**Kick-off: tote picking mobile robot**

Our pickers walk most of their shift. We need a mobile robot that drives itself along the shelving, takes totes out and puts them back, and brings a batch of them to a standing picker. We plan 50 a year for our own warehouses.

**What it works with**
- Totes: 430 x 300 x 280 mm over the rim, with a foot of 385 x 250 mm. Below the rim the end walls are smooth and tapered, with no handle or lip. Contents weigh up to 35 kg.
- Shelving: aisles 1,100 mm clear, shelves on both sides. Totes stand end-on, two deep, on levels from 450 to 3,700 mm.
- Building: 5.2 m clear height, cross aisles 2.0 m wide, dry and dusty concrete, ramps up to 3%. The goods lift allows 550 kg for the empty robot.

**What it must do**
- Carry at least eight full totes a trip.
- Travel at 1.3 m/s or more, and raise a full tote at 0.6 m/s or more.
- Turn round within a cross aisle.
- Work an 8-hour shift on a 48 V supply with 3 kW rated power. It may top up at a charging point between trips.
- Share aisles and open floor with people, to ISO 3691-4.
- After a power loss, let a technician secure whatever is raised and change the battery.

**Money and making**
- Parts and labour should stay under 30,000 euros a robot.
- We are a sheet-metal fabricator with a small machine shop. At this volume there is no money for moulds or casting tools; a tool of a few thousand euros must earn its keep. Our longest bend is 2.5 m.

Please come back with a layout, its load cases, and an honest list of what it misses.

---

**What the totes and aisles demand**

1. **Load cases.** A full tote weighs 36.3 kg. My weight budget is 450 kg empty, but a tally of the parts comes nearer 490 kg. I therefore size brakes and wheels for 820 kg with nine totes. About 61 kg (estimate) rides on the lift, so it raises 97 kg: 97 x 9.81 = 950 N.

**Where eight totes go**

2. **One stack behind the mast.** Eight trays at 426 mm pitch start at 800 mm and end at 3,782 mm, with at least 97 mm free above each tote. The ninth tote rides on the extractor. Two stacks of four would be lower, but 2 x 314 = 628 mm wide, and the extractor would need another axis to shift sideways. The building's height allows the single stack. Its price is a high centre of mass.

3. **Trays.** These are 2 mm stainless sheet on two welded ribs. At the root, 356 N x 0.21 m on ribs 45 mm deep gives 55 MPa. An extruded sill stands 2 mm above the floor, so a tote can't creep out.

**A mast the tote can pass through**

4. **Portal, not a single column.** A central column would block the straight way to the trays. Two columns stand 640 mm apart, tied by nine rungs and held from behind by two braces.

5. **Extruded aluminium columns, 60 x 100 mm.** The section carries the rail's shoulder, screw ports and cover ribs. A welded steel post would need 4 m of milling for each rail. Steel in the same section would add about 95 kg and, on the 490 kg tally, break the mass limit. Turned end for end, one section serves both sides, so one die does for both.

6. **Guides.** The load hangs 415 mm ahead of the rails, with blocks 185 mm apart: 950 x 0.415 / 0.185 / 2 = 1.07 kN a block. A tote standing 187 mm to one side raises that to about 1.3 kN on the nearer rail, of 17.8 kN.

**Raising 97 kg by 3.7 m**

7. **Two toothed belts, drive in the base.** A ball screw with a 22 mm core, 3.9 m long, whips at about 15.1 x 10⁷ x 22 / 3,900² = 220 rpm. At 0.6 m/s it would need a lead above 160 mm. Belts 30 mm wide avoid that.
   - A 1 kW servo, 20:1 gearbox and 36-tooth pulleys give 3.2 x 20 / 0.0458 = 1,400 N, or 1,270 N after losses.
   - The 5 N m brake holds 2,180 N, 2.3 times the load.

**Reaching the second tote**

8. **Suction.** Forks or side grippers need gaps around each tote, and below the rim there is nothing to hook. Three 70 mm cups, with 60 mm of each counted, hold 590 N at 0.7 bar. Sliding at a friction of 0.4 takes 142 N. The sill raises that to an estimated 185 N with the slides, and the head pulls 200 N at peak.

9. **Two-stage telescope on a slewing ring.** A single arm with a 1,060 mm stroke could hardly turn in the aisle. Two stages of 530 mm fit an 805 mm extractor that sweeps a radius of about 443 mm. The head's belts run round idlers on the stage, so one motor moves both stages.
   - The cup lips reach 1,052 mm from the slewing axis. The second tote's wall stands at 550 + 430 + 20 = 1,000 mm.
   - Slewing to 90°/s in 0.3 s takes about 24 N m (4.5 kg m², estimate), of 45 rated.

**Standing still under a tall mast**

10. **Rigid castors, sprung drive wheels.** If the castors were sprung, 1 mm of sink on one side of the 680 mm track would move the mast's top 6.6 mm. So four castors are the rigid supports, and springs press each 200 mm drive wheel down: 1,070 N at the tyre, with the unit's own weight.
    - The axle sits near the base's middle, for a small turning circle.
    - At a ramp's foot the floor drops 0.03 x 600 x 675 / 1,275 = 9.5 mm below the castors' plane. The wheels can sink 11.2 mm.
    - Each wheel has a 750 W servo and 20:1 gearbox, 45 N m rated. Stopping at 0.9 m/s² takes 820 x 0.9 / 2 x 0.1 = 37 N m.

11. **The reach must not tip the robot.** At 450 kg it tips at 450 x 9.81 x 0.34 = 1,500 N m, or 1,410 with the castors trailing inward. The drive's safe torque limit holds the outward push to 320 N at the stage. A jam at the top then gives an estimated 1,340 N m. A tilt switch cuts the reach drive as a second guard. If the stage itself catches on its way in, 400 N would give about 1,670 N m. Only our own trays need 400 N, so the controller allows it only while the slew mark switch sees the extractor face them. Toward the shelves it holds both strokes to 320 N, though a draw then takes 157 N of the head's 160. The inward limit isn't safety-rated: if it fails, the tilt switch is the only guard. Feet let down 0.40 m from the middle before a high reach must give 450 x 9.81 x 0.40 = 1,770 N m.

**Seeing people from a low base**

12. **Two safety scanners, upright in nose and tail.** They sweep 130 mm above the floor, 185° ahead and 158° behind. From 1.5 m/s the stop takes 1.5² / 1.8 = 1.25 m, or 1.6 m where dust allows only 0.7 m/s². On level floor that leaves 0.4 m of the 2 m field for the reaction time. The nose's slot is cut in 2 mm sheet, so a black infrared-passing pane closes it and ties the strip below. The tail's slot is in 5 mm plate and stays open.

**Power and moving leads**

13. A 48 V, 42 Ah battery feeds five servo drives through a fuse, an isolator and two contactors. A hanging conduit follows the lift and sinks into a printed well at the bottom. A slip ring feeds the extractor, and an energy chain the head.

**How each family is made at 50 a year**
- Chassis, carriage frame, mast head: laser-cut S235 with some sawn bar and box section, welded. Mast pads and the ring's seat are milled afterwards, because welding moves them.
- Base covers: 2 mm DC01. Mast and extractor covers: 5052. All are laser-cut, those with flanges bent, and powder coated; no moulds. Column covers are split at 2,305 mm to suit our longest bend.
- Extractor and head plates: laser-cut 6061, milled only where rails and runner blocks need true faces.
- Axles, hubs and pins: turned C45.
- Conduit well and belt grips: PA12 powder, because their shapes would otherwise need tools.
- Bought: servos, gearboxes, rails, belts, bearings, castors, wheels, scanners, pump and battery.

**Assembly and service**
1. Weld, face and coat the chassis; fit castors, wheel units and lift drive.
2. Fit the base's electrics.
3. Join the mast in a jig and bolt it down. Two dowels locate the right foot; the left floats.
4. Fit the carriage with shims, then mast head and belts.
5. Build the extractor on its ring.
6. Fit covers, braces and trays; the rear cover and then the two deck strips beside it go on last, and come off first.

Without power, a brake lever and an 8 mm hexagon key wind the carriage up: 61 x 9.81 x 0.0458 = 27 N m empty, and 44 N m with a full tote, before friction. A bolt then rests it on the third rung or higher, where the front hatch opens fully and the battery lifts out.

**Check against the brief**
- Totes a trip: room for nine of 35 kg is met, handling them isn't shown. Drawing a full one over its sill leaves only 15 N of the head's 200 N, and pushing one out, or drawing one off a shelf, at a friction of 0.4 only 3 N of 160 N; all three are to be tested, and more friction would ask for a stronger reach drive and feet to match.
- Two deep, both sides: reach met, with 52 mm for gaps and setback, but only where totes stand at least 186 + 131 = 317 mm apart, centre to centre, so that the 372 mm wide stage can pass; the buyer must confirm that. The crossing from shelf to bed is missed. The bed's flat ends 190 mm from the shelf and half a tote's foot is 192.5 mm, so the cups must steady the tote. If they let go it can fall, so a sliding tongue must first bridge the gap. Its drive, and its room in an extractor that must still turn in the aisle, have to be worked out.
- Levels: met, bed from 392 to 4,114 mm. The extractor can so hold each tote at a standing picker's height.
- Aisle: met, 884 mm over the stop buttons and 887 mm as the extractor slews. Turning: met, 1.72 m circle.
- Height: met in the building, 4,553 mm over the lifting eyes. The goods lift's door and car heights aren't given, so the buyer must say whether the robot fits.
- Speeds: met by calculation, 1.5 m/s outside the aisles, or 1.3 down a ramp, and 0.7 m/s for the lift. Within 180 mm of its ends the lift is held to 0.1 m/s, but only toward the near end: held both ways, a tote would leave the lowest shelf level too slowly.
- Mass: met as drawn, on 450 kg and on the 490 kg tally; not shown with feet, tongue and flank scanners, which may add 550 - 490 = 60 kg; to be weighed.
- Ramp: met at the foot, and at the crest on nominal sizes. There the wheels must rise 9.5 mm, and the stop bolts, on washers 3 mm thick, allow 10; each must be set to its measured height, as welding can use up the 0.5 mm left. Without the washers they would allow only 7, and one castor pair would lift slightly.
- 48 V: met. 3 kW: to be tested; wheels and lift together are rated at 2,500 W at their shafts, before losses, and the 24 V side takes up to 240 W. That leaves 260 W for losses, slew and reach, so the controller must cap the sum.
- Eight hours: to be tested; 2,016 Wh allows 250 W on average without top-ups, whose length has to be worked out.
- ISO 3691-4: front and rear to be tested, and the scanner's maker must release the pane. Aisles leave (1,100 - 884) / 2 = 108 mm a side, not the standard's 500 mm, so they must be marked as operating hazard zones, and the speed there has to be worked out with the buyer. At full speed down a dusty 3% ramp the stop would grow to 1.5² / (2 x 0.41) = 2.7 m, past the 2 m field. There the controller holds 1.3 m/s and a 3 m field: 1.3² / (2 x 0.41) = 2.1 m, which leaves 0.9 m for the reaction and for slicker dust. The change of field and speed at a ramp is to be tested too. Missed at the flanks on open floor: only unrated lidars watch them. Turning on the spot is held to 45°/s, and a picking station needs its own guard. Each flank must get a safety scanner, muted only in aisles and inside that guard. Their places behind the side covers have to be worked out, and so do their inputs, as all 21 sockets of the safety controller are taken.
- Tipping: missed. Held to 320 N, a jam on either stroke gives 1,340 N m, close to the 1,410 at which the robot can tip. The far castors lift at an estimated 950 N m, or 860 when trailing inward, before a jam reaches its limit. If the inward limit fails, 1,670 N m tips the robot unless the tilt switch acts. The feet's drive, and a rated signal that they are down, have to be worked out. So has the laden robot's stability when power fails at speed and the tyres brake at up to 2.5 m/s².
- Power loss: met; the bolt holds 5 kN against 0.95.
- Cost: not costed. Tool-free sheet parts, one die for both columns and stock drives serve it; the tray sills need a second, small die. Quotes must show whether both earn their keep.

**Next steps**

The model that follows has no feet, tongue or flank scanners yet; all three steps hold up its release.
1. Work out and draw these three; tally mass and cost.
2. Prove the reach limit, the stop bolts and the laden robot's stability when power fails.
3. Test the ramp's field and speed, and the lift limit.

design.py (build123d, millimetres) builds the pieces and their assembly, and ends with product, the parts list, where each made piece names the folder of its shop programs. Its other words: bodies: what moves as one, the first standing still; joins: how the copies of a body hold; joints: a tree, each at 0 in the pose drawn; stops: copies that meet at the end of a range; couples: gears, screws, belts and cables; rolls: how it runs on the floor; springs: their two ends; cables: drawn only; order: each copy with the way it comes from, and how far; show: about six seconds of the product at work; along: threaded on before the wire is fixed; carries: the load of its use; yearly: how many are made in a year; spec: the ratings, loads, sizes and flows of such a product; drives: what moves each axis; tools: tool points with their payload. Part 1 of 7:

FILE: design.py
"""Tote picking mobile robot: differential base, portal mast with eight trays, lift, slewing extractor with a telescopic suction head."""
import math
from itertools import pairwise

from build123d import *


X, Y, Z = Vector(1, 0, 0), Vector(0, 1, 0), Vector(0, 0, 1)
SIDES = (1, -1)  # right, left
ON_BASE = (Align.CENTER, Align.CENTER, Align.MIN)


def sin(angle):
    return math.sin(math.radians(angle))


def cos(angle):
    return math.cos(math.radians(angle))


def tan(angle):
    return math.tan(math.radians(angle))


def both(*points):
    """The points on the right, then their images on the left."""
    return [(side * x, *rest) for side in SIDES for x, *rest in points]


def grid(x, y, across, along):
    return [(x + i * across / 2, y + j * along / 2) for i in (-1, 1) for j in (-1, 1)]


def circle_of(diameter, count, start=0):
    return [(diameter / 2 * cos(start + 360 * k / count), diameter / 2 * sin(start + 360 * k / count)) for k in range(count)]


def inset(corners, distance):
    """The corners of a convex outline, given counter-clockwise, with every side moved inward."""
    points, moved = [Vector(*corner) for corner in corners], []
    for before, corner, after in zip(points[-1:] + points, points, points[1:] + points[:1]):
        first, second = Z.cross((corner - before).normalized()), Z.cross((after - corner).normalized())
        moved.append(corner + (first + second) * (distance / (1 + first.dot(second))))
    return [(point.X, point.Y) for point in moved]


# ---------------------------------------------------------------- standard sizes
CLEAR = {3: 3.4, 4: 4.5, 5: 5.5, 6: 6.6, 8: 9, 10: 11, 12: 13.5}  # ISO 273, medium
PITCH = {3: 0.5, 4: 0.7, 5: 0.8, 6: 1, 8: 1.25, 10: 1.5, 12: 1.75, 22: 1}
CAP_HEAD = {3: 5.5, 4: 7, 5: 8.5, 6: 10, 8: 13, 10: 16, 12: 18}  # ISO 4762
BUTTON_HEAD = {3: 5.7, 4: 7.6, 5: 9.5, 6: 10.5, 8: 14}  # ISO 7380
SUNK_HEAD = 2.24  # ISO 10642: head over thread
SOCKET = {3: 2.5, 4: 3, 5: 4, 6: 5, 8: 6, 10: 8, 12: 10}
HEXAGON = {3: 5.5, 4: 7, 8: 13, 10: 16, 12: 18}
LOCK_NUT = {3: (2.4, 4), 4: (3.2, 5), 8: (6.8, 9.2)}  # ISO 10511: hexagon, overall
EYE_BOLT = (12, 20.5, 30, 54, 26)  # DIN 580: thread, shank, collar and eye, ring, height of its middle
HTD8, HTD5, HTD3 = (8, 0.69, 1.55, 5.2, 3.4), (5, 0.57, 1.1, 3.1, 2.2), (3, 0.38, 0.9, 1.9, 1.2)  # pitch, cord to land, cord to back, groove width and depth
HTD8_GROOVE = (3.6, 2.8, 7, 0.8)  # ISO 13050, in a pulley: depth, root radius, flank angle, tip radius
B6007, B6004 = (35, 44.5, 62, 14), (20, 27, 42, 12)  # bore, inner ring, outside, width
THICK_WASHER = (5.3, 15, 2)  # DIN 7349, M5
PANEL_HOLE = 22.3  # IEC 60947-5-1, for 22 mm operators
LEAD_IN = 0.5
PLAY = 0.05
SEAT, HOUSING_SEAT = 0.01, 0.02  # k5: a shaft over its bearing's bore; N7: a housing under its bearing
BUSH_PRESS, DOWEL_PRESS = 0.04, 0.01  # r7 and m6, in holes reamed H7


def pitch_radius(belt, teeth):
    return belt[0] * teeth / (2 * math.pi)


# ---------------------------------------------------------------- base
HALF = 415
NOSE_CORNER, NOSE_ANGLE = -945, 15
TAIL_CORNER, TAIL_ANGLE, TAIL_HALF = 552, 17, 270
NOSE = NOSE_CORNER - HALF * tan(NOSE_ANGLE)
TAIL = TAIL_CORNER + (HALF - TAIL_HALF) * tan(TAIL_ANGLE)
PLAN = [(-HALF, NOSE_CORNER), (0, NOSE), (HALF, NOSE_CORNER), (HALF, TAIL_CORNER), (TAIL_HALF, TAIL), (-TAIL_HALF, TAIL), (-HALF, TAIL_CORNER)]
DECK, SKIRT = 220, 40
COVER_T, SEAM = 2, 2
UNDER_DECK = DECK - COVER_T
NOSE_SEAM, HINGE_Y, REAR_SEAM, SIDE_SEAM = -835, -400, 130, 359

# The welded chassis
WALL_T, FLOOR_T, CASTOR_PLATE_T, WEB_T, PAD_T, PAD_BLANK_T, LUG_T = 5, 10, 8, 12, 14, 15, 10
INNER = HALF - COVER_T - WALL_T
FLOOR_TOP, FRAME_Z = SKIRT + FLOOR_T, UNDER_DECK - WALL_T
FLOOR_FRONT, FLOOR_REAR = -675, 325
MAST_BAY = 90  # half the room between the two bulkheads under the mast
BULKHEAD_Y, END_BULKHEAD_Y = (-428, -MAST_BAY - WALL_T / 2), (FLOOR_FRONT + WALL_T / 2, FLOOR_REAR - WALL_T / 2)
CABLE_WINDOWS = [(90, 250, 58, 108), (70, 250, 150, 203), (305, 400, 90, 170)]  # from x, to x, from z, to z
END_WINDOWS = [(20, 185, 58, 140), (70, 185, 168, 203), (320, 400, 168, 203)]
WINDOW_R, EDGE_STRIP = 12, (1.2, 4)  # the rubber that lines each cable window: wall, lip
RIB_LENGTH, FRONT_RIB_X, REAR_RIB_X, RIB_WINDOW = 220, 200, 285, (50, 26)
BATTERY_BAY, DRIVE_BAY, REAR_BAY = (345, -815, -435), (403, -385, -98), (385, 112, 312)  # half width, front, rear
SWITCH_TONGUE = (55, 215, 258)  # the top frame carries isolator and push buttons here: from x, to x, from y
# The castors are the rigid supports. With twin wheels and a short trail they stand as far out as they can swivel inside the side rails
CASTOR_X, CASTOR_Y, CASTOR_H, CASTOR_D, CASTOR_TRAIL, CASTOR_PLATE, CASTOR_PLATE_HOLES, CASTOR_PAD_T = 340, (-800, 475), 120, 80, 20, (100, 85), (80, 60), 35
CASTOR_TYRE, CASTOR_TYRE_GAP = 24, 4
CASTORS = both(*[(CASTOR_X, y) for y in CASTOR_Y])
CASTOR_BOLTS = [hole for x, y in CASTORS for hole in grid(x, y, *CASTOR_PLATE_HOLES)]
CASTOR_SEAT = CASTOR_H + CASTOR_PAD_T
CASTOR_TOP = CASTOR_SEAT + CASTOR_PLATE_T
RIB_WINDOWS = [(y, (CASTOR_TOP + FRAME_Z) / 2) for y in (55, RIB_LENGTH - 55)]

# Corner lights
LENS_Z, LENS_T, LENS_WIDTH, LENS_LAP, LAMP_D, LAMP_WAY_D, LAMP_WATTS = 123, 20, 22, 3, 14, 9, 0.5
FRONT_LENS, REAR_LENS = (2, 3, 95, 1, 115), (3, 2, 76, 4, 90)  # corner of the plan; for side and facet: the next corner, the lit length

# Fittings on the deck
HINGE_X, HINGE_LENGTH, HINGE_LEAF, HINGE_T, KNUCKLE, HINGE_HOLES, HATCH_OPEN = (-247, 0, 247), 50, 16, 2.5, 7, (34, 10), 110
HATCH_HINGE_SCREWS = [(x + k * HINGE_HOLES[0] / 2, HINGE_Y - HINGE_HOLES[1]) for x in HINGE_X for k in SIDES]
PANEL_HINGE_SCREWS = [(x, HINGE_Y + HINGE_HOLES[1]) for x, _ in HATCH_HINGE_SCREWS]
PULL, PULL_CUP, PULL_T, PULL_PITCH, PULL_GRIP = (64, 42), (44, 34, 18), 2, 55, 11
HATCH_PULLS, PANEL_PULLS = both((243, -742)), both((243, -316))
STIFFENER_Y, STIFFENER = -550, (676, 48, 15)
STAY_X, STAY_Z, STAY_EYE = 309, 185, (5.3, 10, 1)
STIFFENER_SCREWS = grid(0, STIFFENER_Y, 2 * STAY_X, 24)
STAY_ENDS = STIFFENER_SCREWS[::2]
# The open bay between the column feet: a rim on posts, and a pan that is sunk to just above the lift's gearbox. The two braking resistors lie in it, in free air
RIM_HALF, RIM_FRONT, RIM_RISE, RIM_MOUTH_HALF = 270, -45, 20, 235
RIM_POSTS = both((247, 20), (247, 100))
PAN_HALF, PAN_FRONT, PAN_REAR, PAN_BEHIND_WELL, PAN_FLOOR, PAN_LEDGE = 203, -33, 88, -16, 184, 34  # outside sizes, and the top of its floor
PAN_SCREWS = both((221, 20), (221, 70))
RESISTOR_D, RESISTOR_LENGTH, RESISTOR_GROOVES, RESISTORS_AT = 56, 120, (3, 3, 12, 7), both((118, 52, 0))  # grooves: width, depth, pitch, count
RESISTOR_WAY_D, RESISTOR_WAYS = 9, both((84, RESISTORS_AT[0][1]))  # their leads leave downward
LIDAR_D, LIDAR_H, LIDAR_PITCH, LIDAR_WAY_D, FRONT_LIDAR, REAR_LIDAR = 65, 75, 40, 16, (0, -985), (0, 535)
# Inside nose and tail a safety scanner stands in a hanger under the castor plate, wholly above the skirt's edge
SCANNER, SCANNER_BASE, SCANNER_HEAD_D, SCANNER_CAP, SCANNER_SEAT, SCANNER_LEAD_Y, SCANNER_PLUG = (80, 80, 95), 52, 68, 10, 57, 47, (14, 10, 30)  # its angle plug: width, from z, to z
HANGER, HANGER_Y, HANGER_T, HANGER_PITCH, SCANNER_WAY_D = (110, 40), 35, 3, 140, 9  # the legs stand behind the fan
SCANNERS_AT = [(0, -1000, 0), (0, 547, 180)]  # each turns its blind side, with the lead, to the middle of the base
SCANNER_WAYS = [(x, y + SCANNER_LEAD_Y * cos(angle)) for x, y, angle in SCANNERS_AT]
HANGER_SCREWS = [hole for _, y, angle in SCANNERS_AT for hole in both((HANGER_PITCH / 2, y + HANGER_Y * cos(angle)))]
# Each looks out through a slot that is higher than its optics. The tail's is open; the nose's is shut by a black pane that passes infrared
SLOT_PLAY, SLOT_R, NOSE_SLOT_LENGTH, TAIL_SLOT_HALF = 2, 4, 260, 248  # the nose's length is along each facet
SLOT_LOW, SLOT_HIGH = SCANNER_SEAT + SCANNER_BASE - SLOT_PLAY, SCANNER_SEAT + SCANNER[2] - SCANNER_CAP + SLOT_PLAY
PANE_T, PANE_R, PANE_LAP, PANE_TAPE = 2, 40, 10, (250, 9, 1)
FRONT_STOP, REAR_STOP, ISOLATOR, BUTTONS = (298, -874), (195, 390), (180, 286), [(122, 290), (78, 290)]
STOP_HEAD, BUTTON_COLLAR, ISOLATOR_HANDLE, COVER_PLAY = 40, 29.5, 62, 1.5
TAIL_PLATE_HALF, TAIL_APRON_HALF, CHARGE_X, CHARGE_Z, CHARGE_BLOCK, CHARGE_PITCH, CHARGE_POLE_X, CHARGE_STUD, BRAKE_BUTTON_X = 135, 268, 140, 75, (140, 44, 12), 120, 28, (10, 12), -102
SIDE_SCREWS = [(y, 58) for y in range(-810, 500, 250)]
NOSE_SCREWS, PANEL_SCREWS, REAR_SCREWS = both((385, -858), (130, -858)), both((200, -82)), both((200, 334), (200, 560))
STRIP_IN, STRIP_SCREWS, SHOE_WAY = 302, [(398, 160), (398, 345)], 378  # the rear cover comes off between the braces
STRIP_STUD, STRIP_BRIGHT_SCREW = (329, 185), (329, 335)  # the stud bonds the coated strip to the chassis; its lead is left out
VENT, VENT_D, VENT_SLOT, VENT_PITCH = (-255, 337), 76, 4, 9

# Electric units: length over the lugs, width, height, sockets, the face that they are in, screw
SOCKET_PITCH, SOCKET_ROWS, SOCKET_SIZE, LUG = 20, 28, (16, 12, 8), (14, 3)
BATTERY, BIG_DRIVE, SLEW_DRIVE, REACH_DRIVE = (520, 200, 150, 6, "end", 8), (160, 95, 40, 8, "top", 4), (150, 60, 28, 6, "top", 4), (150, 60, 28, 6, "side", 4)
COMPUTER, SAFETY, NETWORK = (180, 130, 55, 4, "top", 4), (170, 80, 60, 21, "top", 4), (150, 50, 30, 6, "top", 4)
CONVERTER, CONTACTOR, RELAY, FUSE, CHARGE_FUSE = (170, 70, 32, 2, "side", 4), (90, 48, 60, 3, "top", 4), (90, 30, 36, 3, "top", 4), (110, 36, 32, 2, "top", 4), (90, 30, 32, 2, "top", 4)
RESISTOR, PRECHARGE, SPLITTER = (150, 32, 60, 0, "top", 4), (70, 24, 16, 2, "top", 4), (130, 30, 18, 5, "top", 3)
VACUUM_PUMP, VACUUM_VALVE, SHELF_CAMERA, TILT_SWITCH = (130, 60, 70, 2, "top", 4), (130, 30, 36, 5, "top", 3), (110, 30, 40, 1, "side", 4), (70, 30, 28, 2, "side", 4)
BATTERY_HANDLE, BATTERY_HANDLE_X = (70, 130, 45, 14), 170  # its pocket along, across and deep, the bar
BATTERY_AT, WHEEL_DRIVES_AT, LIFT_DRIVE_AT = (-50, -555, 0), both((135, -325, 0)), (135, 165, 0)  # x, y, turn
COMPUTER_AT, SAFETY_AT, NETWORK_AT = (-140, 210, 90), (-342, 210, 90), (-255, 210, 90)
CONTACTORS_AT, FUSE_AT, CHARGE_FUSE_AT, CONVERTER_AT = [(275, 265, 90), (345, 265, 90)], (285, -500, 90), (285, -610, 90), (-100, -765, 180)
PRECHARGE_AT, RELAY_AT, FLOOR_CAMERA_AT, FLOOR_CAMERA = (85, 236, 0), (180, 236, 0), (0, -325, 90), (80, 50, 45, 1, "top", 4)
BOARD_T, BOARD_R, BOARD_LIFT = 1.6, 3, 10
POWER_BOARD, POWER_BOARD_AT, IO_BOARD, IO_BOARD_AT = (160, 100), (302, 165), (100, 70), (100, -765)
POWER_OUTLETS, FUSE_Y = [(x, -36) for x in range(-56, 57, 28)], -8
POWER_STUDS = [(-14, 34), (-56, 34), (50, 37), (68, 31)]  # from the contactors, minus, from the isolator, to the contactors
BUS_PLUGS, LAMP_PLUGS, HEAD_PLUG = [(x, 26) for x in range(-32, 33, 16)], [(x, -26) for x in range(-32, 8, 13)], (27, -26)

# ---------------------------------------------------------------- wheel units
WHEEL_Y, WHEEL_D, WHEEL_X, WHEEL_W, WHEEL_PCD, WHEEL_PILOT, WHEEL_WEB, WHEEL_ACCESS_D = -200, 200, 345, 50, 62, 40, 12, 84
AXLE_Z = WHEEL_D / 2
ARM_X, ARM_T, ARM_R, ARM_BORE, SWING = 284, 12, 61, 80, 3.6
ARM_MID = ARM_X + ARM_T / 2
# The arm rises by SWING and sinks by DROOP, 10 and 11 at the tyre, which so lifts no castor at the crest of a ramp and stays pressed down at its foot. Motor and gearbox then dip into a recess of the floor plate
DROOP, MOTOR_RECESS = 4, 6
# The pivot lies as low as the floor plate allows, so that braking takes only 0.41 of its force off the tyre
PIVOT_Y, PIVOT_Z, PIVOT_D, PIVOT_HEAD, PIVOT_EYE, BOSS_D, BOSS_LENGTH, BUSH = -360, 66, 16, 22, 48, 30, 70, (22, 16, 28, 3)  # bush: outside, length, flange, flange thickness
LUG_GAP = BOSS_LENGTH / 2 + BUSH[3] + 0.2
PIN_GRIP, E_CLIP = 2 * (LUG_GAP + LUG_T) + 0.2, (12, 23, 1.3)  # DIN 6799: groove, outside, thickness
HUB_X, HUB_END, HUB_FLANGE, HUB_PCD = 291, 330, (116, 10), 100
INNER_BEARING_X, OUTER_BEARING_X = 293, HUB_END - B6007[3]
AXLE_X, AXLE_FLANGE_X, CIRCLIP = 288, 333, (33, 43, 1.5)  # DIN 471: groove, outside, thickness
# Each spring, 14.8 N/mm, gives 620 N as fitted: 940 N at the tyre, 1,070 with the unit's own weight, and 34 N less for each mm of a dip.
# Laden, 820 kg, the stop at 0.9 m/s2 asks 370 N of a tyre that then bears 920: a friction of 0.40, or 0.33 with the rolling resistance
SPRING_Y, SPRING_WIRE, SPRING_D, SPRING_ACTIVE_COILS, SPRING_FITTED, SPRING_FREE, SEAT_T, SEAT_H = -118, 5, 38, 12, 110, 152, 4, 12
BRIDGE_T, POST_D, POSTS = 12, 20, [(255, -113), (323, -113), (323, -290)]
BRIDGE_Z = FRAME_Z - BRIDGE_T
SPRING_Z = BRIDGE_Z - SEAT_T - SPRING_FITTED
STOP_BOLT_LENGTH, STOP_WASHER = 45, (13, 37, 3)  # ISO 7093, M12: it lifts the bolt's tip to where the arm may rise by SWING

# Servos: flange, flange thickness, pilot, bolt circle, screw, shaft, shaft length, key to DIN 6885
SERVO_80, SERVO_60, SERVO_40 = (80, 10, 70, 90, 6, 19, 35, 6), (60, 8, 50, 70, 5, 14, 30, 5), (40, 6, 30, 46, 4, 8, 25, 3)
WHEEL_MOTOR, LIFT_MOTOR, SLEW_MOTOR, REACH_MOTOR, SERVO_SOCKET = 160, 180, 110, 95, 16  # lengths; the angle sockets, which swivel
# Planetary gearboxes: servo, length, output flange, pilot, bolt circle, screw, shaft, shaft length, key
WHEEL_GEAR, REACH_GEAR = (SERVO_80, 109, HUB_FLANGE[0], ARM_BORE, HUB_PCD, 6, 20, 38, 6), (SERVO_60, 80, 60, 40, 52, 5, 14, 36, 5)
WHEEL_RATIO, LIFT_RATIO, SLEW_RATIO, REACH_RATIO = 20, 20, 50, 10
HUB_WALL, HUB_SCREW_Z = 6, 14  # the input hub of each gearbox

# ---------------------------------------------------------------- mast
HEIGHT = 4500
COLUMN_X, COLUMN_W, COLUMN_D, COLUMN_FOOT, COLUMN_TOP = 350, 60, 100, 204, 4352
COLUMN_IN, COLUMN_OUT = COLUMN_X - COLUMN_W / 2, COLUMN_X + COLUMN_W / 2
THICK_WALL, THIN_WALL, COLUMN_WEB_Y, COLUMN_RIBS, PORT_D = 8, 4, -10, (-32, 10), 6.8
PORTS = grid(COLUMN_X, 0, 44, 84)
FOOT_T, FOOT_X = 15, (270, 406)
FOOT_Z = COLUMN_FOOT - FOOT_T
FOOT_BOLTS, FOOT_DOWELS, DOWEL_D = [(300, -74), (300, 74), (352, -77), (352, 77)], [(304, -10), (304, 30)], 10
TRUNK_WAY, STOP_WAY, TRUNK_WAY_D, STOP_WAY_D = (382, 65), (386, -11), 27, 14  # cable ways behind the column's cover
RAIL_20, RAIL_15 = (20, 17.5, 14.6, 60, 6, 9.5, 8.5), (15, 10, 12.6, 40, 3.5, 6, 4.5)  # width, height, waist, pitch, hole, counterbore, its depth
BLOCK_20, BLOCK_15 = (30, 4.6, 44, 77.5, 50.5, 36, 32, 5, 8), (16, 4, 32, 42, 27, 20, 25, 3, 5)  # top, gap, width, length, steel length, holes along, across, thread, depth
RAIL_Y, RAIL_FOOT, RAIL_LENGTH, RAIL_SHOULDER = -25, 315, 4000, 2.5
RAIL_MIDDLE = RAIL_FOOT + RAIL_LENGTH / 2
PROFILE, PROFILE_SLOT, PROFILE_LIP, PROFILE_GROOVE = 45, 10, 4.5, 13.5  # 45 x 45, slot 10
RUNG_Y, LOW_RUNG, FIRST_TRAY, TRAY_PITCH, TRAYS = 27.5, 435, 800, 426, 8
TRAY_LEVELS = [FIRST_TRAY + k * TRAY_PITCH for k in range(TRAYS)]
RUNG_TOPS = [LOW_RUNG, *TRAY_LEVELS]
GUSSET, GUSSET_T, GUSSET_HOLE = 40, 5, 24
TRAY_T, TRAY_HALF, TRAY_FRONT, TRAY_REAR, TRAY_SIDE, FLARE, FLARE_ANGLE = 2, 157, 14, 462, 40, 60, 20
TRAY_SCREWS, TRAY_RIB_X = both((65, RUNG_Y), (135, RUNG_Y)), 100
# The tray's tongue is joggled down, so that the sill's rear edge lies under the floor that the tote slides on
JOGGLE_Y, JOGGLE, JOGGLE_ANGLE = 72, 2, 10
TRAY_FLOOR = JOGGLE + TRAY_T
# The sill keeps a tote from creeping off its tray. A full one is drawn up its ramp with 130 N at a friction of 0.3 and 170 at 0.4, and 15 more for the slides
SILL_FRONT, SILL_CREST, SILL_REAR, SILL_HALF, SILL_LIP, SILL_EDGE, RAMP_ANGLE, DRAW_ANGLE = 0, 35, 60, 152, 2, 0.8, 20, 6
SILL_TOP = TRAY_FLOOR + SILL_LIP
BRACE_X, BRACE_FOOT, BRACE_ANGLE = COLUMN_IN + PROFILE / 2, 435, 26
BRACE_MITRE = 60  # four degrees short of the column's face
SHOE_T, SHOE_LENGTH, SHOE_HEIGHT, SHOE_PIN, STRAP_T = 3, 116, 60, 38, 4
SHOE_SCREWS = grid(BRACE_X, BRACE_FOOT, 20, 92)
STRAP_ON_COLUMN, STRAP_ON_BRACE = [(RUNG_Y, 970), (RUNG_Y, 1050)], [(BRACE_FOOT - (z - UNDER_DECK) * tan(BRACE_ANGLE), z) for z in (850, 915)]
SKIN_T, SKIN_R, SKIN_X, SKIN_HALF, SKIN_LIP, SKIN_FOOT, SKIN_SEAM, SKIN_TOP = 1.5, 3, 390, 78, 13, 223, 2305, 4386
SKIN_SCREWS = [z + k * 480 for z in (SKIN_FOOT + 80, SKIN_SEAM + 80) for k in range(5)]
SKIN_SLOT = 8.5  # the middle screw locates a cover, and the others stand in slots
STOP_BOX, STOP_BOX_AT = (44, 64, 26), (-5, 1100)
STOP_BOX_SCREWS = [(COLUMN_RIBS[1], STOP_BOX_AT[1] + k * 24) for k in SIDES]
BEAM, BEAM_T, BEAM_R, EYE, BEAM_SCREW = (836, 168, 120), 2, 10, (375, 12), (280, 0)
ANTENNA_Z, ANTENNA_ARM_T, ANTENNA_ARM_TIP, ANTENNA_FOOT, ANTENNA_SCREWS = 1840, 2, (245, 95, 145), (325, 370), [(338, 1824), (358, 1824)]  # the tip: its end, from y, to y
ANTENNA, ANTENNA_STUD, ANTENNA_AT = (50, 40, 5), (8, 9), (275, 120)
MAST_BOX, MAST_BOX_AT, MAST_BOX_PITCH = (124, 56, 90), (-306, 2400), 110
MAST_BOX_SCREWS = [(-COLUMN_X, MAST_BOX_AT[1] + k * MAST_BOX_PITCH / 2) for k in SIDES]
TRUNK_TIES = [(-COLUMN_X - 8, z) for z in (700, 1450, 2190)]
CONDUIT_D, CONDUIT_X, CONDUIT_Y = 25, -262, -25
# The well that takes the conduit's loop at the bottom of the lift. Its mouth lies in a corner of the bay, and it slopes forward past the cross shaft; outside sizes
WELL_X, WELL_MOUTH_X, WELL_REAR, WELL_THROAT, WELL_KNEE, WELL_FOOT, WELL_WALL, WELL_SCREWS = (-267, -61), -21, 2, (-66, -30), 150, 85, 2.5, [(-175, 11), (-100, 11)]
LIMIT_Y, LIMIT_PITCH, LIMIT_EARLY = 11, 18, (6, 180)  # final and slow-down switches trip so far before the buffers
BUFFER, BUFFER_AT = (25, 30, 6, 10), (284, -35)  # diameter, height, stud, its length

# Lift drive and mast head
SHAFT_Y, SHAFT_Z, SHAFT_D, SHAFT_HALF, KEY = -14, 124, 25, 390, (8, 7, 4)  # DIN 6885: width, height, depth in the shaft
END_KEY_X, KEY_LENGTH = 362, 45
# Without power the carriage is wound up by a hexagon key in the shaft's right end, 288 a turn with 30 N m, while the motor's brake is held open by its lever under the rear cover
WINDING_SOCKET, WINDING_PILOT, WINDING_HOLE_D = (8, 12), (8.2, 16), 11  # across, deep
WEB_OUT, FLANGE_UNIT_BOLTS = 290, 99  # UCFL205
BEVEL_BOX, BEVEL_INPUT, BEVEL_FEET = 110, 89, (132, 80)
LIFT_TEETH, LIFT_BELT_W, IDLER_Z, TAKE_UP = 36, 30, 4420, 16
LIFT_R = pitch_radius(HTD8, LIFT_TEETH)
BELT_BACK = SHAFT_Y - LIFT_R - HTD8[2]
HEAD_T, CHEEK_T, CHEEK_GAP, CAP_Z, JACK, HEAD_TUBE = 10, 6, 31, 4478, 46, (60, 30, 3)

# ---------------------------------------------------------------- carriage; heights from the bed
BED = 3853
SIDE_T, SIDE_LOW, SIDE_HIGH, SIDE_REAR, BLOCKS_Z = 12, -158, 208, -2, (-25, 160)
SIDE_OUT = COLUMN_IN - BLOCK_20[0]
SIDE_IN = SIDE_OUT - SIDE_T
LIFT_RANGE = (COLUMN_FOOT + BUFFER[1] - SIDE_LOW - BED, COLUMN_TOP - BUFFER[1] - SIDE_HIGH - BED)
# A steel vane on the left side plate trips the lift's switches, and covers each from there to past its buffer
VANE_T, VANE_WIDTH, VANE_Z, VANE_PITCH = 2, 36, (-50, 185), 100
VANE_SCREWS_Z = [sum(VANE_Z) / 2 + side * VANE_PITCH / 2 for side in SIDES]
LIMIT_Z = [BED + end + z - sense * early for end, z, sense in zip(LIFT_RANGE, VANE_Z, (-1, 1)) for early in LIMIT_EARLY]
BLOCK_SCREWS = [hole for z in BLOCKS_Z for hole in grid(RAIL_Y, z, BLOCK_20[6], BLOCK_20[5])]
CLAMP_Z, CLAMP_LENGTH, CLAMP_T, JAW_T, JAW_W = 75, 112, 8, 10, 62
CLAMP_SCREWS_Z = [CLAMP_Z + k * 40 for k in (-1, 0, 1)]
JAW_SCREWS = [(k * 44, side * 24) for side in SIDES for k in (-1, 0, 1)]
# For work under the carriage, a bolt on its right side is pushed out over a rung; on the third, the hatch opens fully and the battery lifts out
LOCK_D, LOCK_STROKE, LOCK_Y, LOCK_Z, LOCK_BODY, LOCK_FLANGE, LOCK_PEG = 14, 26, (-58, -4), 75, 24, (58, 4), (6, -50, 28)  # the peg: diameter, y, length
LOCK_SCREWS = grid(-24, LOCK_Z, 20, 44)
SLEW_Y, YAW, SLEW_LIMITS = -440, 8, (-10, 190)
# The welded frame and the slew drive
TUBE, TUBE_WALL, TUBE_Y, END_T, CARRIAGE_SHIM = 70, 4, -85, 10, 1
TUBE_Z = SIDE_LOW + TUBE / 2
# Each tube end has an ear above and a toe ahead. Two dowels, 121 apart, set the bed level and carry the frame's 269 N m, 1.1 kN each; six screws clamp it
EAR_Y, EAR_HALF, EAR_TOP, TOE_Y = -70, 18, 2, -146
END_SCREWS, END_DOWELS = grid(TUBE_Y - 6, TUBE_Z, 34, 42) + [(EAR_Y, -62), (EAR_Y, -12)], [(EAR_Y, -37), (-133, -140)]
FORK_IN, FORK_T, FORK_TIP, FORK_STEP = 130, 6, -470, -402
FORK_MID, FORK_WINDOW, FORK_WINDOW_AT = FORK_IN + FORK_T / 2, (56, 40), (-170, TUBE_Z)
GUARD_HALF, GUARD_FRONT, GUARD_SCREWS, SLEW_STOP = FORK_MID + 6, FORK_STEP + 4, both((FORK_MID, -130), (FORK_MID, -385)), (10.2, 25, 20)
RING, RING_PCD, RING_BOLTS, RING_Z, RING_PLATE_T, RING_PLATE_REAR = (115, 178, 240, 28), (139, 217), 12, -134, 12, -305  # bore, rollers, outside, width
RING_SEAT_D, RING_SEAT_DEPTH, RING_PLATE_CHAMFER, RING_PLATE_CLAMPS = RING[2] + 0.1, 2, 60, both((112, 108), (119, -58))
SLEW_TEETH, PINION_TEETH, SLEW_BELT_W, SLEW_BELT_Z, SLEW_CENTRES, PINION_X = 80, 22, 20, -94, 202.5, 75
PINION_Y = SLEW_Y + math.sqrt(SLEW_CENTRES**2 - PINION_X**2)
SLEW_GEAR, SLEW_GEAR_INPUT, SLEW_GEAR_TOP, SLEW_GEAR_FEET, SHELF_T = (76, 42), 60, -108, (56, 56), 5
SLIP_FLANGE, SLIP_BODY_D, SLIP_ROTOR_D, SLIP_SCREW_X, SLIP_ARM, SLIP_BAR = (76, 10), 48, 36, 31, (68, 15, 2), (40, 5)  # the rotor's arm: radius, angle, thickness
MARK_SWITCH_AT, MARK_SWITCH_H = (0, -FORK_MID), 22  # from the slewing axis: it sees the stop's screw when the extractor faces the trays
SLEW_DRIVE_AT, CARRIAGE_BOX, CARRIAGE_BOX_AT, TUBE_WAY_D = (-285, -122, 0), (60, 42, 50), (-210, -118), 22
CARRIAGE_BOX_SCREWS, ELBOW_SCREWS = ([(CARRIAGE_BOX_AT[0] + k * half, CARRIAGE_BOX_AT[1]) for k in SIDES] for half in (38, 26))
ELBOW_DROP = 30
# The closed housing under the extractor's rear. It holds the slew drive and the junction box, and its floor shuts the fork from below
HOUSING_OUT, HOUSING_IN, HOUSING_REAR, HOUSING_KNEE, HOUSING_FRONT, HOUSING_FACET, HOUSING_CHAMFER = -340, -155, -149, -240, -580, 28, 85
HOUSING_PLAN = [(HOUSING_OUT + (HOUSING_REAR - HOUSING_KNEE) * tan(HOUSING_FACET), HOUSING_REAR), (HOUSING_OUT, HOUSING_KNEE), (HOUSING_OUT, HOUSING_FRONT),
                (HOUSING_IN - HOUSING_CHAMFER, HOUSING_FRONT), (HOUSING_IN, HOUSING_FRONT + HOUSING_CHAMFER), (HOUSING_IN, HOUSING_REAR)]
HOUSING_POSTS, HOUSING_VENT = [(-284, -172), (-324, -564), (-195, -510), (-158, -380)], (56, 20)

# ---------------------------------------------------------------- extractor: x along it, y across, z from the bed
CASE_FRONT, CASE_CORNER, CASE_REAR, CASE_HALF, CASE_REAR_HALF, CASE_TOP, CASE_CHAMFER, CASE_LEDGE = 385, -372, -420, 205, 135, 95.5, 9, 176
CASE_PLAN = [(CASE_FRONT, CASE_HALF), (CASE_CORNER, CASE_HALF), (CASE_REAR, CASE_REAR_HALF), (CASE_REAR, -CASE_REAR_HALF), (CASE_CORNER, -CASE_HALF), (CASE_FRONT, -CASE_HALF)]
# The rear plate lets the heat of pump and drive out through its fine holes; a bright strip guards its lower edge, and a service socket hangs under it
REAR_PLATE, REAR_PLATE_SCREWS, REAR_STRIP_H, REAR_STRIP_T = (262, 168), both((120, 80)), 12, 2
PERFORATION, REAR_VENT_Z = (3.5, 14, 16, 9), 6  # hole, pitch, holes in a long row, rows; the height of its middle
SERVICE_SOCKET, SERVICE_SOCKET_AT = (10, 9, 13, 32), (-408, -84)  # thread and its length, the cap's diameter, how far it hangs down
COVER_FRONT, COVER_REAR, COVER_HALF, COVER_TOP, COVER_RIM = -28.5, -350, 172, 105, 9
TOTE, TOTE_FOOT, TOTE_MOUTH, TOTE_R, TOTE_WALL, STORED_TOTE = (430, 300, 280), (385, 250), (414, 294), 10, 2.5, (260, 1)
TOTE_RIM, TOTE_BAND, TOTE_EAR, TOTE_EYES = 35, 75, 60, (20, 49)  # depths: the rim at the ends, the band along the sides, the ears at the corners and the holes in them
TOTE_X = COVER_FRONT + 0.5 + TOTE[0] / 2
# What the panels hide
PLATE_Z, PLATE_T, CHEEK_IN, WALL_PLATE_T, WALL_TOP, BED_T = -78, 10, 190, 8, 90, 3
PLATE_TOP = PLATE_Z + PLATE_T
CASE_JOINT = inset(CASE_PLAN, SKIN_T)[1][0]
CASE_MIDDLE = (CASE_JOINT + CASE_FRONT) / 2
WALL_SCREWS_X, CASE_SCREWS_X, CASE_SCREW_Y, END_SCREW_Y, CHEEK_SCREW_Z = (-330, -160, 10, 150, 260, 360), (-310, -195, 195, 310), 184, 110, 60
BED_POSTS, BED_NOSE = [(x, y) for x in (-315, -88, 88) for y in (-140, 20, 140)] + [(x, y) for x in (205, 345) for y in (-140, 140)], 360
REACH, OVERTRAVEL, REACH_Y, REACH_Z, REACH_TEETH, REACH_BELT_W, REACH_DRIVE_X, REACH_IDLER_X = 530, 2, -70, -36, 24, 15, 260, -390
REACH_R = pitch_radius(HTD5, REACH_TEETH)
REACH_BACK = REACH_Z + REACH_R + HTD5[2]
BRACKET_Y, BRACKET_T, MOTOR_BRACKET_PITCH, IDLER_BRACKET_HOLES = -52, 8, 70, (-12, 14, 40, 66)
REACH_DRIVE_AT, HEAD_BOARD_AT, SHELF_CAMERA_AT, SHELF_EYE = (-218, -15, 180), (148, -5), (365, 0, -90), (64, 20, 22)  # the camera's window: width, height, above its foot
TILT_SWITCH_AT = (-360, 45, 90)
REACH_BUFFER, REACH_BUFFER_Y, STOP_POST, STOP_POST_PITCH = (12, 10, 4, 8), -100, (44, 12, 63), 26
CHAIN, CHAIN_R, CHAIN_Y, CHAIN_BEND_X, CHAIN_END, CHAIN_END_PITCH = (23, 12.5), 38, 112, -363, (12, 40, 17), 31  # the energy chain to the head: width and height, and its end brackets
STAGE_REAR, STAGE_FRONT, STAGE_Z, BAR_T, BAR_H, TIE_T, BAR_END_PITCH, END_CAP_T, END_CAP_H, TONGUE = -357, 359, 58, 10, 32, 10, 16, 6, 28, 28
STAGE_MIDDLE, STAGE_LENGTH = (STAGE_REAR + STAGE_FRONT) / 2, STAGE_FRONT - STAGE_REAR
BLOCK_SHIM, BAR_SHOULDER, BLOCK_ROOM = 0.5, 1, 8  # the runner blocks keep this room from tie and caps: the stage ends on its buffers
BAR_Y = CHEEK_IN - BLOCK_SHIM - BLOCK_15[0] - BAR_T / 2
BLOCK_END = BLOCK_15[3] / 2 + BLOCK_ROOM
FIXED_BLOCKS = (STAGE_REAR + REACH + BLOCK_END, STAGE_FRONT - BLOCK_END)
HEAD_BLOCKS = (COVER_REAR + 26, STAGE_FRONT - REACH - BLOCK_END)
REEVE_TEETH, REEVE_W, REEVE_Z, REEVE_X, GRIP, GRIP_PITCH, FIXED_GRIP_X, HEAD_GRIP_X = 20, 9, 82, (-330, 336), (40, 17, 13), 24, 292, -288
REEVE_R, REEVE_THROW = pitch_radius(HTD3, REEVE_TEETH), 1  # the idlers' hubs are eccentric, to tension the belts
DRAG, DRAG_T, DRAG_SCREWS = (40, 34), 8, grid(0, 0, 22, 25)
HEAD_OUT, HEAD_SIDE_T, FACE_T, HEAD_LOW = BAR_Y - BAR_T / 2 - BLOCK_15[0] - BLOCK_SHIM, 6, 10, 8
HEAD_IN, FACE = HEAD_OUT - HEAD_SIDE_T, COVER_FRONT - SKIN_T
HEAD_BACK = COVER_REAR + SKIN_T
FACE_SCREWS_Z, BACK_SCREWS_Z, COVER_SCREW = (22, 94), (34, 94), (115, 84)
CUP_D, CUP_STEM, CUPS = 70, (10, 18, 8), [(y, 46) for y in (-76, 0, 76)]  # stem: thread, length, hose barb; at 0.7 bar under the air the three hold 590 N
EYES, EYE_PITCH, SPLITTER_AT, PUMP_AT, VALVE_AT = [(-38, 83), (38, 83)], 22, (-150, 25), (-70, 42), (70, 58)


# ================================================================ features that many pieces share
def circles(diameter, points, mode=Mode.SUBTRACT):
    with Locations(*points):
        Circle(diameter / 2, mode=mode)


def rectangle(x0, x1, y0, y1, radius=0, mode=Mode.ADD):
    with Locations(((x0 + x1) / 2, (y0 + y1) / 2)):
        if radius:
            RectangleRounded(abs(x1 - x0), abs(y1 - y0), radius, mode=mode)
        else:
            Rectangle(abs(x1 - x0), abs(y1 - y0), mode=mode)


def window(x0, x1, y0, y1, radius=0):
    rectangle(x0, x1, y0, y1, radius, Mode.SUBTRACT)


def outline(points, radius=0, mode=Mode.ADD):
    """A polygon with all its corners rounded."""
    with BuildSketch() as shape:
        Polygon(*points, align=None)
        if radius:
            fillet(shape.vertices(), radius)
    add(shape.sketch, mode=mode)


def around(points, radius):
    """The outline that a band takes round equal circles at the points."""
    Polygon(*points, align=None)
    offset(amount=radius)


def block(x0, x1, y0, y1, z0, z1, mode=Mode.ADD):
    with Locations(((x0 + x1) / 2, (y0 + y1) / 2, (z0 + z1) / 2)):
        Box(abs(x1 - x0), abs(y1 - y0), abs(z1 - z0), mode=mode)


def facing(point, way, side=None):
    """A place whose z runs along way, and its x along side."""
    way = Vector(way)
    return Plane(Vector(point), side or (Z if abs(way.Z) < 0.9 else X), way).location


def holes(diameter, points, way, depth, mode=Mode.SUBTRACT):
    with Locations(*[facing(point, way) for point in points]):
        Cylinder(diameter / 2, depth, align=ON_BASE, mode=mode)


def rods(diameter, points, way, length):
    holes(diameter, points, way, length, Mode.ADD)


def tapped(thread, points, way, depth):
    """Blind tapped holes: the thread at its major diameter, and the tap drill three pitches deeper."""
    holes(thread, points, way, depth)
    holes(round(thread - PITCH[thread] + 0.01, 1), points, way, depth + 3 * PITCH[thread])


def countersunk(thread, points, way, depth):
    holes(CLEAR[thread], points, way, depth)
    with Locations(*[facing(point, way) for point in points]):
        Cone(SUNK_HEAD * thread / 2, thread / 2, (SUNK_HEAD - 1) * thread / 2, align=ON_BASE, mode=Mode.SUBTRACT)


def bend(start, end, inside, away, thickness, length, angle=90, radius=None, wider=0):
    """A bend and its flat flange, from the edge start-end on a sheet's inner face. Gives the flange's free edge in the same terms."""
    start, end, radius = Vector(start), Vector(end), radius or thickness
    along, span = (end - start).normalized(), (end - start).length
    plane = Plane(start, away, away.cross(inside))
    with BuildSketch(plane) as curve:
        with BuildLine():
            inner, outer = CenterArc((0, radius), radius, -90, angle), CenterArc((0, radius), radius + thickness, -90, angle)
            Line(inner @ 0, outer @ 0)
            Line(inner @ 1, outer @ 1)
        make_face()
    extrude(curve.sketch, span, along)
    with BuildSketch(Plane(start - along * wider, away, away.cross(inside))) as flat:
        Polygon(inner @ 1, outer @ 1, outer @ 1 + (outer % 1) * length, inner @ 1 + (inner % 1) * length, align=None)
    extrude(flat.sketch, span + 2 * wider, along)
    tip = plane.from_local_coords(inner @ 1 + (inner % 1) * length)
    return tip, tip + along * span, inside * cos(angle) - away * sin(angle), away * cos(angle) + inside * sin(angle)


def skirts(corners, thickness, depth):
    """Flanges that hang from a lid whose top is z = 0, between corners given counter-clockwise on their inner faces."""
    relief = 2 * thickness
    for a, b in pairwise(Vector(*corner) for corner in corners):
        along = (b - a).normalized()
        back = (Z.cross(along) - Z) * thickness
        bend(a + back + along * relief, b + back - along * relief, -Z, along.cross(Z), thickness, depth - 2 * thickness, wider=relief - 0.2)


def profile(start, outside, inside=(), lead_in=LEAD_IN):
    """Half section of a turned piece as (radius, z), from steps (diameter, where it ends), with a chamfer on every outer corner."""
    def line(steps):
        return [(d / 2, z) for (d, end), begin in zip(steps, [start, *(z for _, z in steps)]) for z in (begin, end)]

    points = [Vector(*point) for point in line(outside) + line(inside or [(0, outside[-1][1])])[::-1]]
    section = []
    for before, corner, after in zip(points[-1:] + points, points, points[1:] + points[:1]):
        into, out = corner - before, after - corner
        if lead_in and into.cross(out).Z > 0 and corner.X > 0 and min(into.length, out.length) > 2.5 * lead_in:
            section += [corner - into.normalized() * lead_in, corner + out.normalized() * lead_in]
        else:
            section.append(corner)
    return [(round(point.X, 3), round(point.Y, 3)) for point in section]


def turn(section, mode=Mode.ADD):
    with BuildSketch(Plane.XZ) as half:
        Polygon(*section, align=None)
    revolve(half.sketch, Axis.Z, mode=mode)


def spindle(steps, at=(0, 0, 0), way=Z, room=False):
    """Cylinders (diameter, from, to) on one axis; as a room they are cut out with running play."""
    play = PLAY if room else 0
    for diameter, begin, end in steps:
        holes(diameter + 2 * play, [Vector(at) + way * (begin - play)], way, end - begin + 2 * play, Mode.SUBTRACT if room else Mode.ADD)


def mirrored(piece, about=Plane.YZ):
    with BuildPart() as other:
        mirror(piece, about)
    return other.part


def lugs(unit, at):
    """Where the two screws of an electric unit stand."""
    x, y, angle = at
    return [(x + side * (unit[0] - LUG[0]) / 2 * cos(angle), y + side * (unit[0] - LUG[0]) / 2 * sin(angle)) for side in SIDES]


def board_holes(size, at=(0, 0)):
    return grid(*at, size[0] - 10, size[1] - 10)


def rail_holes(rail, length):
    count = int((length - 14) // rail[3]) + 1
    return [(k - (count - 1) / 2) * rail[3] for k in range(count)]


# ================================================================ standard parts
def socket(thread, top, size=None):
    with BuildSketch(Plane.XY.offset(top)) as hexagon:
        RegularPolygon((size or SOCKET[thread]) / 2, 6, major_radius=False)
    extrude(hexagon.sketch, -0.4 * thread, mode=Mode.SUBTRACT)


def shank(thread, length):
    tip = min(0.12 * thread, 0.6)
    return [(0, -length), (thread / 2 - tip, -length), (thread / 2, tip - length)]

def make_cap_screw(thread, length):
    head = CAP_HEAD[thread] / 2
    with BuildPart() as screw:
        turn([*shank(thread, length), (thread / 2, 0), (head, 0), (head, 0.9 * thread), (0.9 * head, thread), (0, thread)])
        socket(thread, thread)
    return screw.part


def make_button_screw(thread, length):
    head, high = BUTTON_HEAD[thread] / 2, 0.55 * thread
    with BuildPart() as screw:
        turn([*shank(thread, length), (thread / 2, 0), (head, 0), (head, 0.15 * high), (0.9 * head, 0.4 * high), (0.45 * head, high), (0, high)])
        socket(thread, high, 0.6 * thread)
    return screw.part


def make_sunk_screw(thread, length):
    head = SUNK_HEAD * thread / 2
    with BuildPart() as screw:
        turn([*shank(thread, length), (thread / 2, thread / 2 - head), (head, 0), (0, 0)])
        socket(thread, 0, 0.6 * thread)
    return screw.part


def make_set_screw(thread, length):
    with BuildPart() as screw:
        turn([*shank(thread, length), (thread / 2, 0), (0, 0)])
        socket(thread, 0, thread / 2)
    return screw.part


def make_hexagon_bolt(thread, length):
    with BuildPart() as bolt:
        turn([*shank(thread, length), (thread / 2, 0), (0, 0)])
        with BuildSketch():
            RegularPolygon(HEXAGON[thread] / 2, 6, major_radius=False)
        extrude(amount=0.625 * thread)
    return bolt.part


def make_nut(thread, height):
    with BuildPart() as nut:
        with BuildSketch():
            RegularPolygon(HEXAGON[thread] / 2, 6, major_radius=False)
            Circle(thread / 2, mode=Mode.SUBTRACT)
        extrude(amount=height)
    return nut.part


def make_lock_nut(thread):
    (hexagon, height), across = LOCK_NUT[thread], HEXAGON[thread]
    with BuildPart() as nut:
        add(make_nut(thread, hexagon))
        turn([(thread / 2, hexagon), (0.47 * across, hexagon), (0.4 * across, height), (thread / 2, height)])
    return nut.part


def make_edge_strip(size, plate):
    """A rubber channel, laid round a cable window of this size."""
    wall, lip = EDGE_STRIP
    with BuildPart() as strip:
        for grown, thick, mode in ((lip, plate + 2 * wall, Mode.ADD), (2 * lip, plate, Mode.SUBTRACT), (0, plate, Mode.ADD), (-wall, 2 * plate, Mode.SUBTRACT)):
            with BuildSketch():
                RectangleRounded(size[0] + 2 * grown, size[1] + 2 * grown, WINDOW_R + grown)
            extrude(amount=thick / 2, both=True, mode=mode)
    return strip.part


def make_ring(bore, outside, height, start=0):
    """A washer, spacer, bearing ring, insert or, without a bore, a dowel."""
    with BuildPart() as ring:
        turn(profile(start, [(outside, start + height)], [(bore, start + height)], 0.3 if min(height, outside - bore) > 3.5 else 0))
    return ring.part


def make_clip(groove, outside, thickness):
    with BuildPart() as clip:
        with BuildSketch():
            Circle(outside / 2)
            Circle(groove / 2, mode=Mode.SUBTRACT)
            window(0, outside, -0.1 * groove - 3, 0.1 * groove + 3)
        extrude(amount=thickness)
    return clip.part


def make_standoff(thread, height):
    with BuildPart() as standoff:
        with BuildSketch():
            RegularPolygon(HEXAGON[thread] / 2, 6, major_radius=False)
        extrude(amount=height)
        rods(thread, [(0, 0, 0)], -Z, 6)
        holes(thread, [(0, 0, height)], -Z, 8)
    return standoff.part


def make_pillar(thread, height):
    with BuildPart() as pillar:
        with BuildSketch():
            RegularPolygon(HEXAGON[thread] / 2, 6, major_radius=False)
        extrude(amount=height)
        for z, way in ((0, Z), (height, -Z)):
            holes(thread, [(0, 0, z)], way, 8)
    return pillar.part


def make_slot_nut(thread):
    with BuildPart() as nut:
        with BuildSketch(Plane.YZ):
            Polygon((-7.5, 0), (-7.5, -5), (-5, -7.5), (5, -7.5), (7.5, -5), (7.5, 0), (4.85, 0), (4.85, 1.8), (-4.85, 1.8), (-4.85, 0), align=None)
        extrude(amount=11, both=True)
        Hole(thread / 2)
    return nut.part


def make_key():
    with BuildPart() as key:
        with BuildSketch():
            SlotOverall(KEY_LENGTH, KEY[0])
        extrude(amount=KEY[1])
    return key.part


def make_buffer(diameter, height, thread, stud):
    with BuildPart() as buffer:
        Cylinder(diameter / 2, height, align=ON_BASE)
        fillet(buffer.edges().group_by(Axis.Z)[-1], diameter / 12)
        rods(thread, [(0, 0, 0)], -Z, stud)
    return buffer.part


def make_eye_bolt():
    thread, length, collar, ring, middle = EYE_BOLT
    with BuildPart() as bolt:
        with Locations(facing((0, 0, middle), Y)):
            Torus((ring + collar) / 4, (ring - collar) / 4)
        split(bisect_by=Plane.XY.offset(1))
        turn([*shank(thread, length), (thread / 2, 0), (collar / 2, 0), (collar / 2, 4.5), (3.4, 10), (0, 10)])
    return bolt.part


def rail_section(rail, play=0):
    wide, waist, high = rail[0] / 2 + play, rail[2] / 2 + play, rail[1]
    half = [(wide, -play), (wide, 0.45 * high), (waist, 0.58 * high), (waist, 0.68 * high), (wide, 0.8 * high), (wide, high + play)]
    with BuildSketch(Plane.YZ) as section:
        Polygon(*half, *[(-y, z) for y, z in reversed(half)], align=None)
    return section.sketch


def make_rail(size, length):
    with BuildPart() as rail:
        extrude(rail_section(size), length / 2, both=True)
        with Locations(*[(x, 0, size[1]) for x in rail_holes(size, length)]):
            CounterBoreHole(size[4] / 2, size[5] / 2, size[6])
    return rail.part


def make_rail_block(rail, size):
    top, gap, width, length, steel, along, across, thread, depth = size
    with BuildPart() as runner:
        block(-steel / 2, steel / 2, -width / 2, width / 2, gap, top)
        block(-length / 2, length / 2, 0.5 - width / 2, width / 2 - 0.5, gap, top - 1)  # end caps with wipers
        extrude(rail_section(rail, 0.1), length, both=True, mode=Mode.SUBTRACT)
        holes(thread, [(x, y, top) for x, y in grid(0, 0, along, across)], -Z, depth)
    return runner.part


def pulley_rim(belt, teeth, width):
    """The toothed rim between two flanges, centred on z = 0."""
    radius = pitch_radius(belt, teeth) - belt[1]
    with BuildSketch() as rim:
        Circle(radius)
        circles(belt[3], circle_of(2 * (radius - belt[4]) + belt[3], teeth))
    extrude(rim.sketch, width / 2 + 1, both=True)
    for side in SIDES:
        rods(round(2 * radius + belt[0]), [(0, 0, side * (width / 2 + 1))], Z * side, 1)


def make_pulley(belt, teeth, width, bore, key, screw, hub=0):
    """A stock pulley with keyway and set screw; the screw is in the hub, or between the flanges if there is none."""
    with BuildPart() as pulley:
        pulley_rim(belt, teeth, width)
        if hub:
            rods(2 * bore, [(0, 0, width / 2 + 2)], Z, hub)
        Hole(bore / 2)
        block(0, bore / 2 + key / 2 - 0.5, -key / 2, key / 2, -width - hub, width + hub, Mode.SUBTRACT)
        holes(screw, [(0, 0, (width + hub) / 2 + 2 if hub else 0)], X, 2 * pitch_radius(belt, teeth))
    return pulley.part


REACH_IDLER_HUB, REEVE_IDLER_HUB = [(14, REACH_Y - BRACKET_Y, 10), (24, -4, 4)], [(8, STAGE_Z + BAR_H / 2 - REEVE_Z, 7), (13, -2, 2)]


def make_idler_wheel(belt, teeth, width, hub):
    with BuildPart() as wheel:
        pulley_rim(belt, teeth, width)
        spindle(hub, room=True)
    return wheel.part


def make_idler_hub(hub, bore, throw=0):
    with BuildPart() as sleeve:
        spindle(hub)
        with Locations((0, throw, 0)):
            Hole(bore / 2 + PLAY)
    return sleeve.part


def wrapped(first, second, centres):
    """The face inside a band that runs round two circles on the x axis."""
    lean = math.degrees(math.asin((first - second) / centres))
    with BuildSketch() as face:
        with BuildLine():
            near = CenterArc((0, 0), first, 90 - lean, 180 + 2 * lean)
            far = CenterArc((centres, 0), second, lean - 90, 180 - 2 * lean)
            Line(near @ 1, far @ 0)
            Line(far @ 1, near @ 0)
        make_face()
    return face.sketch


def make_belt(belt, width, first, second, centres):  # a toothed belt is drawn without its teeth
    with BuildPart() as band:
        with BuildSketch():
            for grown, mode in ((belt[2], Mode.ADD), (-belt[1], Mode.SUBTRACT)):
                add(wrapped(first + grown, second + grown, centres), mode=mode)
        extrude(amount=width / 2, both=True)
    return band.part


# ================================================================ bought motors and gearboxes
def rotor_steps(servo, length):
    frame, shaft, reach = servo[0], servo[5], servo[6]
    return [(shaft, 14 - length, reach), (0.55 * frame, -0.55 * length, -22), (0.6 * frame, 42 - length, 46 - length), (0.45 * frame, 16 - length, 18 - length)]  # shaft, magnets, brake disc, code disc


def servo_sockets(servo, length):
    """Their middles: power and brake, then encoder."""
    return [Vector(servo[0] / 2 + SERVO_SOCKET / 2 + 1, 0, z - length) for z in (55, 20)]


def key_on(shaft, key, begin, end, mode=Mode.ADD, play=0):
    """A parallel key on the -x side of a shaft along z, or its keyway."""
    block(0, 0.5 - shaft / 2 - key / 2 - play, -key / 2, key / 2, begin, end, mode)


def make_servo_case(servo, length):
    frame, flange, pilot, circle, screw = servo[:5]
    with BuildPart() as case:
        with BuildSketch():
            RectangleRounded(frame, frame, 4)
            circles(CLEAR[screw], circle_of(circle, 4, 45))
        extrude(amount=-flange)
        with BuildSketch(Plane.XY.offset(-flange)):
            Rectangle(frame, frame)
            notch = frame - circle * cos(45) + 2 * screw + 1
            with GridLocations(frame, frame, 2, 2):
                RectangleRounded(notch, notch, screw, mode=Mode.SUBTRACT)
        extrude(amount=flange - length)
        rods(pilot, [(0, 0, 0)], Z, 3)
        with Locations(*[middle - X for middle in servo_sockets(servo, length)]):
            Box(SERVO_SOCKET + 2, SERVO_SOCKET, SERVO_SOCKET)
        spindle(rotor_steps(servo, length), room=True)
    return case.part


def make_servo_rotor(servo, length):
    with BuildPart() as rotor:
        spindle(rotor_steps(servo, length))
        key_on(servo[5], servo[7], 8, servo[6] - 2)
    return rotor.part


def make_brake_lever():
    """The hand release on the side of the lift motor's brake; it springs back when it is let go."""
    side, z = SERVO_80[0] / 2, 44 - LIFT_MOTOR
    with BuildPart() as lever:
        rods(18, [(0, -side, z)], -Y, 10)
        spindle([(6, 0, 62), (12, 62, 86)], (0, -side - 6, z), X)
    return lever.part
